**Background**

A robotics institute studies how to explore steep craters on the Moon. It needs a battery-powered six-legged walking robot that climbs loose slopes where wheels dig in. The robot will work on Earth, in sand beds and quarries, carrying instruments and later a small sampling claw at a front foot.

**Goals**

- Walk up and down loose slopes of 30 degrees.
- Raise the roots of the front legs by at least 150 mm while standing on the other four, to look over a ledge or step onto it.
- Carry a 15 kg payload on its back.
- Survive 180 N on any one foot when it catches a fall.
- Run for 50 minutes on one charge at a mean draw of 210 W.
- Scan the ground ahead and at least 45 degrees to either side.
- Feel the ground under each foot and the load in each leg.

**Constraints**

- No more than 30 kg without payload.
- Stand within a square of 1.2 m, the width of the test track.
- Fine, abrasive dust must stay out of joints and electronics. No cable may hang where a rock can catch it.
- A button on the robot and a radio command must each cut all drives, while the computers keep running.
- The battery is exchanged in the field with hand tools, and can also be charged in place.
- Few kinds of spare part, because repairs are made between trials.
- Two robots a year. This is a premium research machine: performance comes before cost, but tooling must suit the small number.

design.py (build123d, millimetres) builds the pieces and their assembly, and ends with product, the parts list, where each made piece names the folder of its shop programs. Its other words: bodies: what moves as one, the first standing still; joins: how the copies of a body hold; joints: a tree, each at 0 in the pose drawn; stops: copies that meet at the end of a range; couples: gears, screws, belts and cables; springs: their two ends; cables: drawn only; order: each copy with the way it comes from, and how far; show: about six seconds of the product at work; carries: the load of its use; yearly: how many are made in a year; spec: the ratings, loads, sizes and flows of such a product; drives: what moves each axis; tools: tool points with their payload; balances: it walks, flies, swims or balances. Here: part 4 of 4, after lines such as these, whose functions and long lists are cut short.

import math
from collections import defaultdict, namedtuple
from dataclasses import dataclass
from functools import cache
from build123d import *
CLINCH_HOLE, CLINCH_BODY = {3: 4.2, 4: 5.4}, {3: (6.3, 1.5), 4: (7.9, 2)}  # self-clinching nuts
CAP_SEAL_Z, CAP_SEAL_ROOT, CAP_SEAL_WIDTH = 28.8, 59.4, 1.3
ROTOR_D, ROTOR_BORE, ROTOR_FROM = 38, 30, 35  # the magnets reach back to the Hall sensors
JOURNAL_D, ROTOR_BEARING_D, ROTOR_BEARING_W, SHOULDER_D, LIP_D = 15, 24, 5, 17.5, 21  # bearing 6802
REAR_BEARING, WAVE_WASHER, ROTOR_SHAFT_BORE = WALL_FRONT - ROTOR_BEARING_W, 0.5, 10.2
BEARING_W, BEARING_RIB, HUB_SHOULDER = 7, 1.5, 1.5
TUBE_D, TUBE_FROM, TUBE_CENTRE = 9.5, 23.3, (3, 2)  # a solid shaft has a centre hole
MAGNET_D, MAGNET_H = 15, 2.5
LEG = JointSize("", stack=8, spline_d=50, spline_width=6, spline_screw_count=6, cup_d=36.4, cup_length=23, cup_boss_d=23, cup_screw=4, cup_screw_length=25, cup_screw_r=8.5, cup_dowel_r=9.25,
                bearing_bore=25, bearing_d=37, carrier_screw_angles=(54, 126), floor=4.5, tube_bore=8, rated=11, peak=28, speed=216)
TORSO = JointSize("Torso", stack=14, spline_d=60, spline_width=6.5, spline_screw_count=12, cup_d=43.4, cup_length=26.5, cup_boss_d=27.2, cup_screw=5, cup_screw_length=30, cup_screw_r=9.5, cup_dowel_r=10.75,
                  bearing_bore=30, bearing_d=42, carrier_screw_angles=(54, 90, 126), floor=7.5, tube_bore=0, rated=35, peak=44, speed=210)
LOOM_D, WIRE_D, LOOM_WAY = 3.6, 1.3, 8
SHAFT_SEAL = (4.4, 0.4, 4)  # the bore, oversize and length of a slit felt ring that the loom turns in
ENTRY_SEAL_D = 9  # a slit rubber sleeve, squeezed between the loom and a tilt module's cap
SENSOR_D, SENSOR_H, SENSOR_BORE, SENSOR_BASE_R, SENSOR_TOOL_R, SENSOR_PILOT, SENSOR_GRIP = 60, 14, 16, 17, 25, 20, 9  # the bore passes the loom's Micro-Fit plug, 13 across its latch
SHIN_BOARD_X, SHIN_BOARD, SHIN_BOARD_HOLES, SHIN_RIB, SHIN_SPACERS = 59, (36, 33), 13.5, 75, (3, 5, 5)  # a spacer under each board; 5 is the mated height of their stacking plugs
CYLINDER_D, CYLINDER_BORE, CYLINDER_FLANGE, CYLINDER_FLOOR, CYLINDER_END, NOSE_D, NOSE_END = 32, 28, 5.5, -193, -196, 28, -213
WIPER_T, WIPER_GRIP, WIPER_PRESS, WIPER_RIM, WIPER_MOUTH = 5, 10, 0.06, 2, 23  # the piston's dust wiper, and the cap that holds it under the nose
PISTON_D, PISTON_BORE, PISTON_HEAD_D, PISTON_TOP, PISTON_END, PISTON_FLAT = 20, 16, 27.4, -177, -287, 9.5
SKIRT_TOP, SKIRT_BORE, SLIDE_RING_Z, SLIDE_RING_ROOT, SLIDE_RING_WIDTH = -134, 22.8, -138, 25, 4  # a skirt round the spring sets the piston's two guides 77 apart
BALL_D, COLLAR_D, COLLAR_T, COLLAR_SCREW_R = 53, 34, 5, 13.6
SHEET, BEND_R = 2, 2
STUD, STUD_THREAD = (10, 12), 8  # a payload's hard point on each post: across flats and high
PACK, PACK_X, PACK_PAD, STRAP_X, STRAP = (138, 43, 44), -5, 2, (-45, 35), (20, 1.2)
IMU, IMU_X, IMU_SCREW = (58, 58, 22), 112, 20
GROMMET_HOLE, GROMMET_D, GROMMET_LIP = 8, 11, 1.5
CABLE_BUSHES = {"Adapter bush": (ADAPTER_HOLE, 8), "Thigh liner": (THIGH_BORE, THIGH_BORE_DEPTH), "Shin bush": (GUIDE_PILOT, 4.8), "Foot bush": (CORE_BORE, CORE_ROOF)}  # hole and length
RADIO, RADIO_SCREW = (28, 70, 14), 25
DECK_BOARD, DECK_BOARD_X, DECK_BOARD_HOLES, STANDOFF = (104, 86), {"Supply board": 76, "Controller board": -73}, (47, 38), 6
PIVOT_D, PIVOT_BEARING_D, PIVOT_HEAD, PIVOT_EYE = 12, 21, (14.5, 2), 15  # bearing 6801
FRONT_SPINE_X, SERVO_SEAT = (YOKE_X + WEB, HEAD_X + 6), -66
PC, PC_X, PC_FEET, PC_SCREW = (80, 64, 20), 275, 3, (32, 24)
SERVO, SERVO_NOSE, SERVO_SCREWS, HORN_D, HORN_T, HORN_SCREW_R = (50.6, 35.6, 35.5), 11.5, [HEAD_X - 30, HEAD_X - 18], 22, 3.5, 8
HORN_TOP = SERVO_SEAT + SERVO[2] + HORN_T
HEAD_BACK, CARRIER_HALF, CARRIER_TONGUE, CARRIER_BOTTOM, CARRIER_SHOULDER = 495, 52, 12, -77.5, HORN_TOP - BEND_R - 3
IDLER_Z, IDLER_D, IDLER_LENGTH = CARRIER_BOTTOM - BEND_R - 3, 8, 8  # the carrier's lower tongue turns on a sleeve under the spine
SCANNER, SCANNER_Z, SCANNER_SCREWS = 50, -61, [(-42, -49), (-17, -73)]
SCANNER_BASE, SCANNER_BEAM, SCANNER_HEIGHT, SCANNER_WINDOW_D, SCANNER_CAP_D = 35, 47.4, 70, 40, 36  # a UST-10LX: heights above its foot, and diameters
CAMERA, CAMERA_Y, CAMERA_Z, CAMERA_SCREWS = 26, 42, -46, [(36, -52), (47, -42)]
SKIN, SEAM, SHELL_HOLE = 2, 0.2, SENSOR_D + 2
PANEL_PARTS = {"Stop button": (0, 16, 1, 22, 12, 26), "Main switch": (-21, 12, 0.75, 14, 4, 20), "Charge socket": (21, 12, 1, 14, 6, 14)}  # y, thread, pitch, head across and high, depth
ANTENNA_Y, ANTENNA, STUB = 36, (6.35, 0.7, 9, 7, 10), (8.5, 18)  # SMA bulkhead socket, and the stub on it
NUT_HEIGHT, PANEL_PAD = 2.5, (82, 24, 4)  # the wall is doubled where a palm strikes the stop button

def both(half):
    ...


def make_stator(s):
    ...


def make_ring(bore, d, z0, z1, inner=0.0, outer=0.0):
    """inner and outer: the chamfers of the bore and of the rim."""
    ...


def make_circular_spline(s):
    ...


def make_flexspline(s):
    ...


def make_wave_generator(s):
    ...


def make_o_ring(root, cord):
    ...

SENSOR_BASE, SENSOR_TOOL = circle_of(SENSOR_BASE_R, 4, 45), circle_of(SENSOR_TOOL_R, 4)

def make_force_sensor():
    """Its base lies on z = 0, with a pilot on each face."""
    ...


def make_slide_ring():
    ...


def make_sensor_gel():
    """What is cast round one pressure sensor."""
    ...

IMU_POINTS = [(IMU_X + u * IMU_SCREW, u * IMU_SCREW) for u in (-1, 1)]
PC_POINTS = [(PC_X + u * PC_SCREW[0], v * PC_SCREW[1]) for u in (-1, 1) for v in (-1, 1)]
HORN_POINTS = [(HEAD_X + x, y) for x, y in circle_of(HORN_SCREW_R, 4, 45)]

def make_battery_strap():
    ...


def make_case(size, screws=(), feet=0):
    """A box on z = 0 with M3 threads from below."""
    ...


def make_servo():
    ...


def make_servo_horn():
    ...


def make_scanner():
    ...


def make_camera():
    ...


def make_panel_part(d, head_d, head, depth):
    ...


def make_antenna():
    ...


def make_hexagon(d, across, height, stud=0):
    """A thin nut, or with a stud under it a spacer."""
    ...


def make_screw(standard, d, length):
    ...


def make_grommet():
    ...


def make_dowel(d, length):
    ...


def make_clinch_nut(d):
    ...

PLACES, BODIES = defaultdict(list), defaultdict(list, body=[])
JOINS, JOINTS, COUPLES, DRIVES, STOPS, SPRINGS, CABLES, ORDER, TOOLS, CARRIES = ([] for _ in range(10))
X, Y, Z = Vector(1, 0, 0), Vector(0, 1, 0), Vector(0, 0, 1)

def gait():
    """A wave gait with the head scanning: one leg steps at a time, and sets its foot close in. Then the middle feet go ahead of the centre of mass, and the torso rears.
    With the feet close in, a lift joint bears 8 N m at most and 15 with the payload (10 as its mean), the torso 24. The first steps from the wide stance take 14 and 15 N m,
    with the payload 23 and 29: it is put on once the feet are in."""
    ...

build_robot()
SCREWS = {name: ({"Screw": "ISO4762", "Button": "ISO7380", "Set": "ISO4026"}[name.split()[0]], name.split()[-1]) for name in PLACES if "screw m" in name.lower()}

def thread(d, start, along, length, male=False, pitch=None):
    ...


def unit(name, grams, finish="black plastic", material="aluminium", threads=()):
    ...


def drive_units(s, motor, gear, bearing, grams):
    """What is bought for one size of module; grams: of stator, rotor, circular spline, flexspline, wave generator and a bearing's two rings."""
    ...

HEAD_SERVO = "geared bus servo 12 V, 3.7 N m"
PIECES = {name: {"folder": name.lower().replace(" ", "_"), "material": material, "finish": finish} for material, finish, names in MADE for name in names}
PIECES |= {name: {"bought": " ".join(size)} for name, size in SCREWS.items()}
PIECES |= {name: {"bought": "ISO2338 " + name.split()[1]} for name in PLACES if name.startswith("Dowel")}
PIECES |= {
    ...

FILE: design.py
    **drive_units(TORSO, "frameless brushless motor ILM 50x14, 48 V 180 W, with Hall sensors", "strain wave reducer, size 17, 100:1, light component set",
                  "angular contact ball bearing 71806 B, 30x42x7, 40 degrees, greased, C0 4 kN", (97, 38, 42, 19, 40, 11, 14)),
    "Rotor bearing inner": {"bought": "BEARING 6802"}, "Rotor bearing outer": {"bought": "BEARING 6802"},
    "Pivot bearing inner": {"bought": "BEARING 6801"}, "Pivot bearing outer": {"bought": "BEARING 6801"},
    "Wave washer": unit("wave spring washer 20x23.6x0.25, free height 1.5", 0.3, "steel", "spring steel"),
    "Encoder magnet": unit(f"diametric ring magnet {TUBE_D}x{MAGNET_D}x{MAGNET_H}, NdFeB N35", 2, "nickel", "steel"),
    "Cap seal": {"bought": "ORING 59x1"}, "Dust seal": {"bought": "ORING 43x1.5"}, "Torso dust seal": {"bought": "ORING 50x1.5"},
    "Clinch nut M3": {"bought": "CLINCH M3"}, "Clinch nut M4": {"bought": "CLINCH M4"}, "Standoff M3x8": {"bought": "STANDOFF M3x8"},
    **{f"Spacer {h} mm": unit(f"nylon spacer 2.7x5x{h}", 0.1, "white plastic", "PA6") for h in SHIN_SPACERS},
    **{name: unit(f"nylon cable bush {d}x{length}", round(d * length / 400, 1), "black plastic", "PA6") for name, (d, length) in CABLE_BUSHES.items()},
    "Shaft seal": unit(f"slit felt ring {SHAFT_SEAL[0]}x{LOOM_WAY + SHAFT_SEAL[1]}x{SHAFT_SEAL[2]}", 0.1, "grey felt", "felt"),
    "Entry seal": unit(f"slit neoprene grommet sleeve {LOOM_D}x{ENTRY_SEAL_D}x{SHAFT_SEAL[2]}", 0.2, "black rubber", "rubber CR"),
    "Grommet": unit(f"slit rubber grommet 5x{GROMMET_HOLE}x{GROMMET_D} for {SHEET} mm sheet", 0.3, "black rubber", "rubber CR"),
    "Slide ring": {**unit(f"slit PTFE piston guide ring {CYLINDER_BORE}x{SLIDE_RING_ROOT}x{SLIDE_RING_WIDTH}", 1, "white plastic", "PTFE"), "flexible": True},
    "Sensor gel": unit("soft polyurethane casting resin, 30 Shore A", 0.1, "#66636a rubber", "rubber"),
    "Piston wiper": unit(f"polyurethane rod wiper {PISTON_D}x{NOSE_D}x{WIPER_T}", 2, "black rubber", "rubber"),
    "Idler sleeve": unit(f"brass spacer 4.2x{IDLER_D}x{IDLER_LENGTH}", 2.5, "brass", "brass"),
    "Hard point": unit(f"stainless hexagon spacer M5x{STUD[1]}, male and female", 8, "steel", "stainless steel", [thread(5, (0, 0, 0), -Z, STUD_THREAD, True), thread(5, (0, 0, STUD[1]), -Z, 8)]),
    "Antenna": unit("stub antenna 2.4 GHz, SMA", 3, "black rubber", "brass", [thread(ANTENNA[0], (0, 0, 2), Z, ANTENNA[3] - 2, False, ANTENNA[1])]),
    "Force sensor": unit(f"six-axis force-torque sensor {SENSOR_D}x{SENSOR_H} with a {SENSOR_BORE} bore, 1200 N and 100 N m, overload 300 N m, 5 V, digital", 170, "steel", threads=[thread(4, (*p, SENSOR_H), -Z, 8) for p in SENSOR_TOOL]),
    "Battery pack": unit("lithium polymer battery 22.2 V 4 Ah with built-in protection, balancer and thermistor", 570, "blue plastic", "PVC"),
    "Battery strap": {**unit("hook-and-loop strap 20x300", 6, "black fabric", "fabric"), "flexible": True},
    "Inertial unit": unit("inertial measurement unit 5 V 0.4 W", 50, "orange plastic", threads=[thread(3, (x - IMU_X, y, 0), Z, 8) for x, y in IMU_POINTS]),
    "Radio": unit("wireless modem 5 V 2 W", 40, threads=[thread(3, (0, y, 0), Z, 8) for y in both(RADIO_SCREW)]),
    "Computer": unit("embedded PC 12 V 8 W", 180, threads=[thread(3, (x - PC_X, y, 0), Z, 8) for x, y in PC_POINTS]),
    "Head servo": unit(HEAD_SERVO, 67, threads=[thread(3, (x, 0, SERVO_SEAT), Z, 6) for x in SERVO_SCREWS]),
    "Servo horn": unit(HEAD_SERVO, 5, "aluminium", threads=[thread(2, (*p, HORN_TOP), -Z, HORN_T - 0.1) for p in HORN_POINTS]),
    "Laser scanner": unit(f"laser scanner 12 V 3.6 W, beam {SCANNER_BEAM} above its foot", 160, threads=[thread(3, (HEAD_BACK + SKIN, *p), X, 6) for p in SCANNER_SCREWS]),
    "Camera": unit("CMOS camera 5 V 1 W with 4.2 mm lens", 35, threads=[thread(3, (HEAD_BACK + SKIN, *p), X, 6) for p in CAMERA_SCREWS]),
}
PANEL = {"Stop button": ("emergency stop button 16 mm, two NC contacts, 60 V 1 A", "red plastic", *PANEL_PARTS["Stop button"][1:]), "Main switch": ("latching push switch 12 mm, 60 V 1 A", "steel", *PANEL_PARTS["Main switch"][1:]),
         "Charge socket": ("charge socket M12, 2 poles, 60 V 5 A", "black plastic", *PANEL_PARTS["Charge socket"][1:]), "Antenna socket": ("SMA bulkhead socket", "brass", *ANTENNA)}
for name, (bought, finish, d, pitch, *_) in PANEL.items():
    PIECES[name] = unit(bought, round(d), finish, "brass", [thread(d, (0, 0, 0), -Z, 8, True, pitch)])
    PIECES[name.replace("Antenna socket", "Antenna") + " nut"] = unit(f"panel nut {d}x{pitch}", round(d / 12, 1), "nickel", "brass", [thread(d, (0, 0, 0), Z, NUT_HEIGHT, False, pitch)])
PIECES["Piston"]["threads"] = [thread(PISTON_D, (0, 0, PISTON_END), Z, COLLAR_T + 1, True, 1)]
PIECES["Foot collar"]["threads"] = [thread(PISTON_D, (0, 0, PISTON_END), Z, COLLAR_T, False, 1)]


def drive_shapes(s):
    race = (s.bearing_bore + s.bearing_d) / 2
    shapes = {"Stator": make_stator(s), "Rotor": make_ring(ROTOR_BORE, ROTOR_D, ROTOR_FROM, s.stack_to, inner=0.3), "Dust seal": make_o_ring(s.seal_root, 1.5),
              "Circular spline": make_circular_spline(s), "Flexspline": make_flexspline(s), "Wave generator": make_wave_generator(s),
              "Output bearing inner": make_ring(s.bearing_bore, race - 0.1, 0, BEARING_W, inner=0.3), "Output bearing outer": make_ring(race + 0.1, s.bearing_d, 0, BEARING_W, outer=0.3)}
    return {s.name(name): shape for name, shape in shapes.items()}

def bought_shapes():
    shapes = {name: make_screw(standard, *(float(v) if "." in v else int(v) for v in size[1:].split("x"))) for name, (standard, size) in SCREWS.items()}
    shapes |= {name: make_dowel(*map(int, name.split()[1].split("x"))) for name in PLACES if name.startswith("Dowel")}
    shapes |= {f"Spacer {h} mm": make_ring(2.7, 5, 0, h) for h in SHIN_SPACERS}
    shapes |= {name: make_ring(d - 1.4, d - 0.05, -length, 0, outer=0.2) for name, (d, length) in CABLE_BUSHES.items()}
    shapes |= {name: make_ring(bore, d, 0, SHAFT_SEAL[2]) for name, bore, d in (("Shaft seal", SHAFT_SEAL[0], LOOM_WAY + SHAFT_SEAL[1]), ("Entry seal", LOOM_D, ENTRY_SEAL_D))}
    for name, (_, _, d, _, *sizes) in PANEL.items():
        shapes |= {name: make_panel_part(d, *sizes), name.replace("Antenna socket", "Antenna") + " nut": make_hexagon(d, round(d + 2), NUT_HEIGHT)}
    for name, bore, d in (("Rotor bearing", JOURNAL_D, ROTOR_BEARING_D), ("Pivot bearing", PIVOT_D, PIVOT_BEARING_D)):
        shapes |= {f"{name} inner": make_ring(bore, bore + 2.9, 0, ROTOR_BEARING_W, inner=0.3), f"{name} outer": make_ring(bore + 3.1, d, 0, ROTOR_BEARING_W, outer=0.3)}
    return shapes | drive_shapes(LEG) | drive_shapes(TORSO) | {
        "Slide ring": make_slide_ring(), "Sensor gel": make_sensor_gel(), "Antenna": make_antenna(),
        "Piston wiper": make_ring(PISTON_D, NOSE_D, NOSE_END - WIPER_T, NOSE_END),
        "Grommet": make_grommet(), "Idler sleeve": make_ring(4.2, IDLER_D, 0, IDLER_LENGTH),
        "Wave washer": make_ring(20, ROTOR_BEARING_D - 0.4, REAR_BEARING - WAVE_WASHER, REAR_BEARING), "Encoder magnet": make_ring(TUBE_D, MAGNET_D, TUBE_FROM, TUBE_FROM + MAGNET_H),
        "Cap seal": make_o_ring(CAP_SEAL_ROOT, 1), "Clinch nut M3": make_clinch_nut(3), "Clinch nut M4": make_clinch_nut(4),
        "Standoff M3x8": make_ring(3, CLINCH_HOLE[3], 0, SHEET + STANDOFF), "Hard point": make_hexagon(5, *STUD, STUD_THREAD),
        "Force sensor": make_force_sensor(), "Battery pack": make_case(PACK), "Battery strap": make_battery_strap(),
        "Inertial unit": make_case(IMU, [(x - IMU_X, y) for x, y in IMU_POINTS]), "Radio": make_case(RADIO, [(0, y) for y in both(RADIO_SCREW)]),
        "Computer": make_case(PC, [(x - PC_X, y) for x, y in PC_POINTS], PC_FEET),
        "Head servo": make_servo(), "Servo horn": make_servo_horn(), "Laser scanner": make_scanner(), "Camera": make_camera()}


if __name__ == "__main__":
    SHAPES = bought_shapes() | {name: globals()["make_" + about["folder"]]() for name, about in PIECES.items() if "folder" in about}

    def copies(name):
        return [Compound.cast(SHAPES[name].wrapped.Moved(at.wrapped)) for at in PLACES[name]]

    assembly = Compound(children=[
        *copies("Motor housing"),  # Motor housing
        *copies("Bearing carrier"),  # Bearing carrier
        *copies("Driven sleeve"),  # Driven sleeve
        *copies("Hollow shaft"),  # Hollow shaft
        *copies("Output hub"),  # Output hub
        *copies("Leg mount"),  # Leg mount
        *copies("Shoulder adapter"),  # Shoulder adapter
        *copies("Hip adapter"),  # Hip adapter
        *copies("Thigh"),  # Thigh
        *copies("Guide shaft"),  # Guide shaft
        *copies("Piston"),  # Piston
        *copies("Torso bracket"),  # Torso bracket
        *copies("Torso yoke"),  # Torso yoke
        *copies("Shell post"),  # Shell post
        *copies("Rotor shaft"),  # Rotor shaft
        *copies("Electronics cap"),  # Electronics cap
        *copies("Entry cap"),  # Entry cap
        *copies("Bearing shield"),  # Bearing shield
        *copies("Torso motor housing"),  # Torso motor housing
        *copies("Torso bearing carrier"),  # Torso bearing carrier
        *copies("Torso driven sleeve"),  # Torso driven sleeve
        *copies("Torso encoder shaft"),  # Torso encoder shaft
        *copies("Torso output hub"),  # Torso output hub
        *copies("Torso rotor shaft"),  # Torso rotor shaft
        *copies("Torso bearing shield"),  # Torso bearing shield
        *copies("End arm"),  # End arm
        *copies("Shin box"),  # Shin box
        *copies("Spring cylinder"),  # Spring cylinder
        *copies("Foot collar"),  # Foot collar
        *copies("Foot core"),  # Foot core
        *copies("Tool clamp"),  # Tool clamp
        *copies("Rear spine"),  # Rear spine
        *copies("Rear bulkhead"),  # Rear bulkhead
        *copies("Cross beam"),  # Cross beam
        *copies("Front spine"),  # Front spine
        *copies("Thigh lid"),  # Thigh lid
        *copies("Arm lid"),  # Arm lid
        *copies("Shin lid"),  # Shin lid
        *copies("Battery hatch"),  # Battery hatch
        *copies("Head carrier"),  # Head carrier
        *copies("Main tray"),  # Main tray
        *copies("Main deck"),  # Main deck
        *copies("Front plate"),  # Front plate
        *copies("Board spacer"),  # Board spacer
        *copies("Piston bush"),  # Piston bush
        *copies("Rotation lock"),  # Rotation lock
        *copies("Wiper cap"),  # Wiper cap
        *copies("Leg spring"),  # Leg spring
        *copies("Pivot pin"),  # Pivot pin
        *copies("Foot ball"),  # Foot ball
        *copies("Battery pad"),  # Battery pad
        *copies("Port seal"),  # Port seal
        *copies("Buffer"),  # Buffer
        *copies("Back shell"),  # Back shell
        *copies("Belly shell"),  # Belly shell
        *copies("Tail shell"),  # Tail shell
        *copies("Neck shell"),  # Neck shell
        *copies("Chest shell"),  # Chest shell
        *copies("Right head shell"),  # Right head shell
        *copies("Left head shell"),  # Left head shell
        *copies("Driver board"),  # Driver board
        *copies("Logic board"),  # Logic board
        *copies("Sensor board"),  # Sensor board
        *copies("Converter board"),  # Converter board
        *copies("Analog board"),  # Analog board
        *copies("Shin logic board"),  # Shin logic board
        *copies("Optical board"),  # Optical board
        *copies("Foot board"),  # Foot board
        *copies("Supply board"),  # Supply board
        *copies("Controller board"),  # Controller board
        *copies("Button screw M3x14"),  # Button screw M3x14
        *copies("Screw M4x25"),  # Screw M4x25
        *copies("Screw M5x30"),  # Screw M5x30
        *copies("Screw M4x16"),  # Screw M4x16
        *copies("Button screw M4x8"),  # Button screw M4x8
        *copies("Screw M3x10"),  # Screw M3x10
        *copies("Set screw M3x4"),  # Set screw M3x4
        *copies("Set screw M2.5x4"),  # Set screw M2.5x4
        *copies("Set screw M2.5x6"),  # Set screw M2.5x6
        *copies("Set screw M3x8"),  # Set screw M3x8
        *copies("Screw M5x16"),  # Screw M5x16
        *copies("Button screw M5x12"),  # Button screw M5x12
        *copies("Button screw M4x16"),  # Button screw M4x16
        *copies("Screw M2.5x30"),  # Screw M2.5x30
        *copies("Button screw M4x12"),  # Button screw M4x12
        *copies("Button screw M2.5x16"),  # Button screw M2.5x16
        *copies("Screw M3x12"),  # Screw M3x12
        *copies("Button screw M3x8"),  # Button screw M3x8
        *copies("Button screw M4x10"),  # Button screw M4x10
        *copies("Screw M3x16"),  # Screw M3x16
        *copies("Screw M2x5"),  # Screw M2x5
        *copies("Screw M4x20"),  # Screw M4x20
        *copies("Button screw M2.5x10"),  # Button screw M2.5x10
        *copies("Screw M2.5x22"),  # Screw M2.5x22
        *copies("Button screw M2.5x6"),  # Button screw M2.5x6
        *copies("Button screw M3x10"),  # Button screw M3x10
        *copies("Dowel 3x8"),  # Dowel 3x8
        *copies("Dowel 3x24"),  # Dowel 3x24
        *copies("Dowel 2x6"),  # Dowel 2x6
        *copies("Stator"),  # Stator
        *copies("Rotor"),  # Rotor
        *copies("Circular spline"),  # Circular spline
        *copies("Flexspline"),  # Flexspline
        *copies("Wave generator"),  # Wave generator
        *copies("Output bearing inner"),  # Output bearing inner
        *copies("Output bearing outer"),  # Output bearing outer
        *copies("Torso stator"),  # Torso stator
        *copies("Torso rotor"),  # Torso rotor
        *copies("Torso circular spline"),  # Torso circular spline
        *copies("Torso flexspline"),  # Torso flexspline
        *copies("Torso wave generator"),  # Torso wave generator
        *copies("Torso output bearing inner"),  # Torso output bearing inner
        *copies("Torso output bearing outer"),  # Torso output bearing outer
        *copies("Rotor bearing inner"),  # Rotor bearing inner
        *copies("Rotor bearing outer"),  # Rotor bearing outer
        *copies("Pivot bearing inner"),  # Pivot bearing inner
        *copies("Pivot bearing outer"),  # Pivot bearing outer
        *copies("Wave washer"),  # Wave washer
        *copies("Encoder magnet"),  # Encoder magnet
        *copies("Cap seal"),  # Cap seal
        *copies("Dust seal"),  # Dust seal
        *copies("Torso dust seal"),  # Torso dust seal
        *copies("Clinch nut M3"),  # Clinch nut M3
        *copies("Clinch nut M4"),  # Clinch nut M4
        *copies("Standoff M3x8"),  # Standoff M3x8
        *copies("Spacer 3 mm"),  # Spacer 3 mm
        *copies("Spacer 5 mm"),  # Spacer 5 mm
        *copies("Adapter bush"),  # Adapter bush
        *copies("Thigh liner"),  # Thigh liner
        *copies("Shin bush"),  # Shin bush
        *copies("Foot bush"),  # Foot bush
        *copies("Shaft seal"),  # Shaft seal
        *copies("Entry seal"),  # Entry seal
        *copies("Slide ring"),  # Slide ring
        *copies("Piston wiper"),  # Piston wiper
        *copies("Sensor gel"),  # Sensor gel
        *copies("Grommet"),  # Grommet
        *copies("Idler sleeve"),  # Idler sleeve
        *copies("Hard point"),  # Hard point
        *copies("Force sensor"),  # Force sensor
        *copies("Battery pack"),  # Battery pack
        *copies("Battery strap"),  # Battery strap
        *copies("Inertial unit"),  # Inertial unit
        *copies("Radio"),  # Radio
        *copies("Computer"),  # Computer
        *copies("Head servo"),  # Head servo
        *copies("Servo horn"),  # Servo horn
        *copies("Laser scanner"),  # Laser scanner
        *copies("Camera"),  # Camera
        *copies("Stop button"),  # Stop button
        *copies("Stop button nut"),  # Stop button nut
        *copies("Main switch"),  # Main switch
        *copies("Main switch nut"),  # Main switch nut
        *copies("Charge socket"),  # Charge socket
        *copies("Charge socket nut"),  # Charge socket nut
        *copies("Antenna socket"),  # Antenna socket
        *copies("Antenna nut"),  # Antenna nut
        *copies("Antenna"),  # Antenna
    ])

product = {
    "name": "SpaceClimber six-legged walking robot",
    "yearly": 2,
    "pieces": PIECES,
    "bodies": dict(BODIES),
    "joins": JOINS,
    "joints": JOINTS,
    "couples": COUPLES,
    "stops": STOPS,
    "springs": SPRINGS,
    "drives": DRIVES,
    "tools": TOOLS,
    "carries": CARRIES,
    "balances": True,
    # Rails. 44.4 V (50.4 full), 25 A: two packs in series, each by a red and a black lead, through the supply board's fuse. The charge socket feeds them with up to 4 A, through a 5 A fuse and a diode.
    # 44.4 V drive, 20 A: behind a relay and a soft-start transistor switch in series. The stop button's two contacts open one each; the main switch and the controller (by radio too) open both.
    # It reaches the controller board by the thick red cable. Each of a leg's two power pairs (6.5 A contacts) has a 5 A time-lag fuse of its own there: one feeds tilt and lift, the other swing, knee and shin.
    # Two joints draw 3 A at their rated torque and full speed, and 6.4 A for seconds at full power. The torso (4.5 A) has a pair and a 5 A fuse to itself.
    # 12 V drive, 2 A (head servo): a converter on the drive rail, which a stop cuts with the joints; the computer gives the servo its data alone.
    # 12 V, 2 A (computer, and through it scanner and camera) and 5 V, 2 A (controller, radio, inertial unit, force sensors): the supply board's other converters, which stay on at a stop.
    # Each motor: the bridge of its driver board, by the red lead (6.5 A a phase). Its Hall sensors: the sensor board, by the grey lead. The absolute sensor is on the sensor board. No holding brakes, no fans.
    # Each foot board and optical board: the analog board of its shin, by a lead of its own through the guide shaft. Force sensors and the computer's USB: the controller board, by the grey leads.
    "cables": CABLES,
    "order": ORDER,
    "show": gait(),
    "spec": {"grams": 25000, "volts": 44.4, "watts": 210, "run_hours": 0.83,
             "loads": [{"on": "Foot ball-1", "newtons": 180, "way": [0, 0, 1]}]},  # robot and payload caught on three legs
}
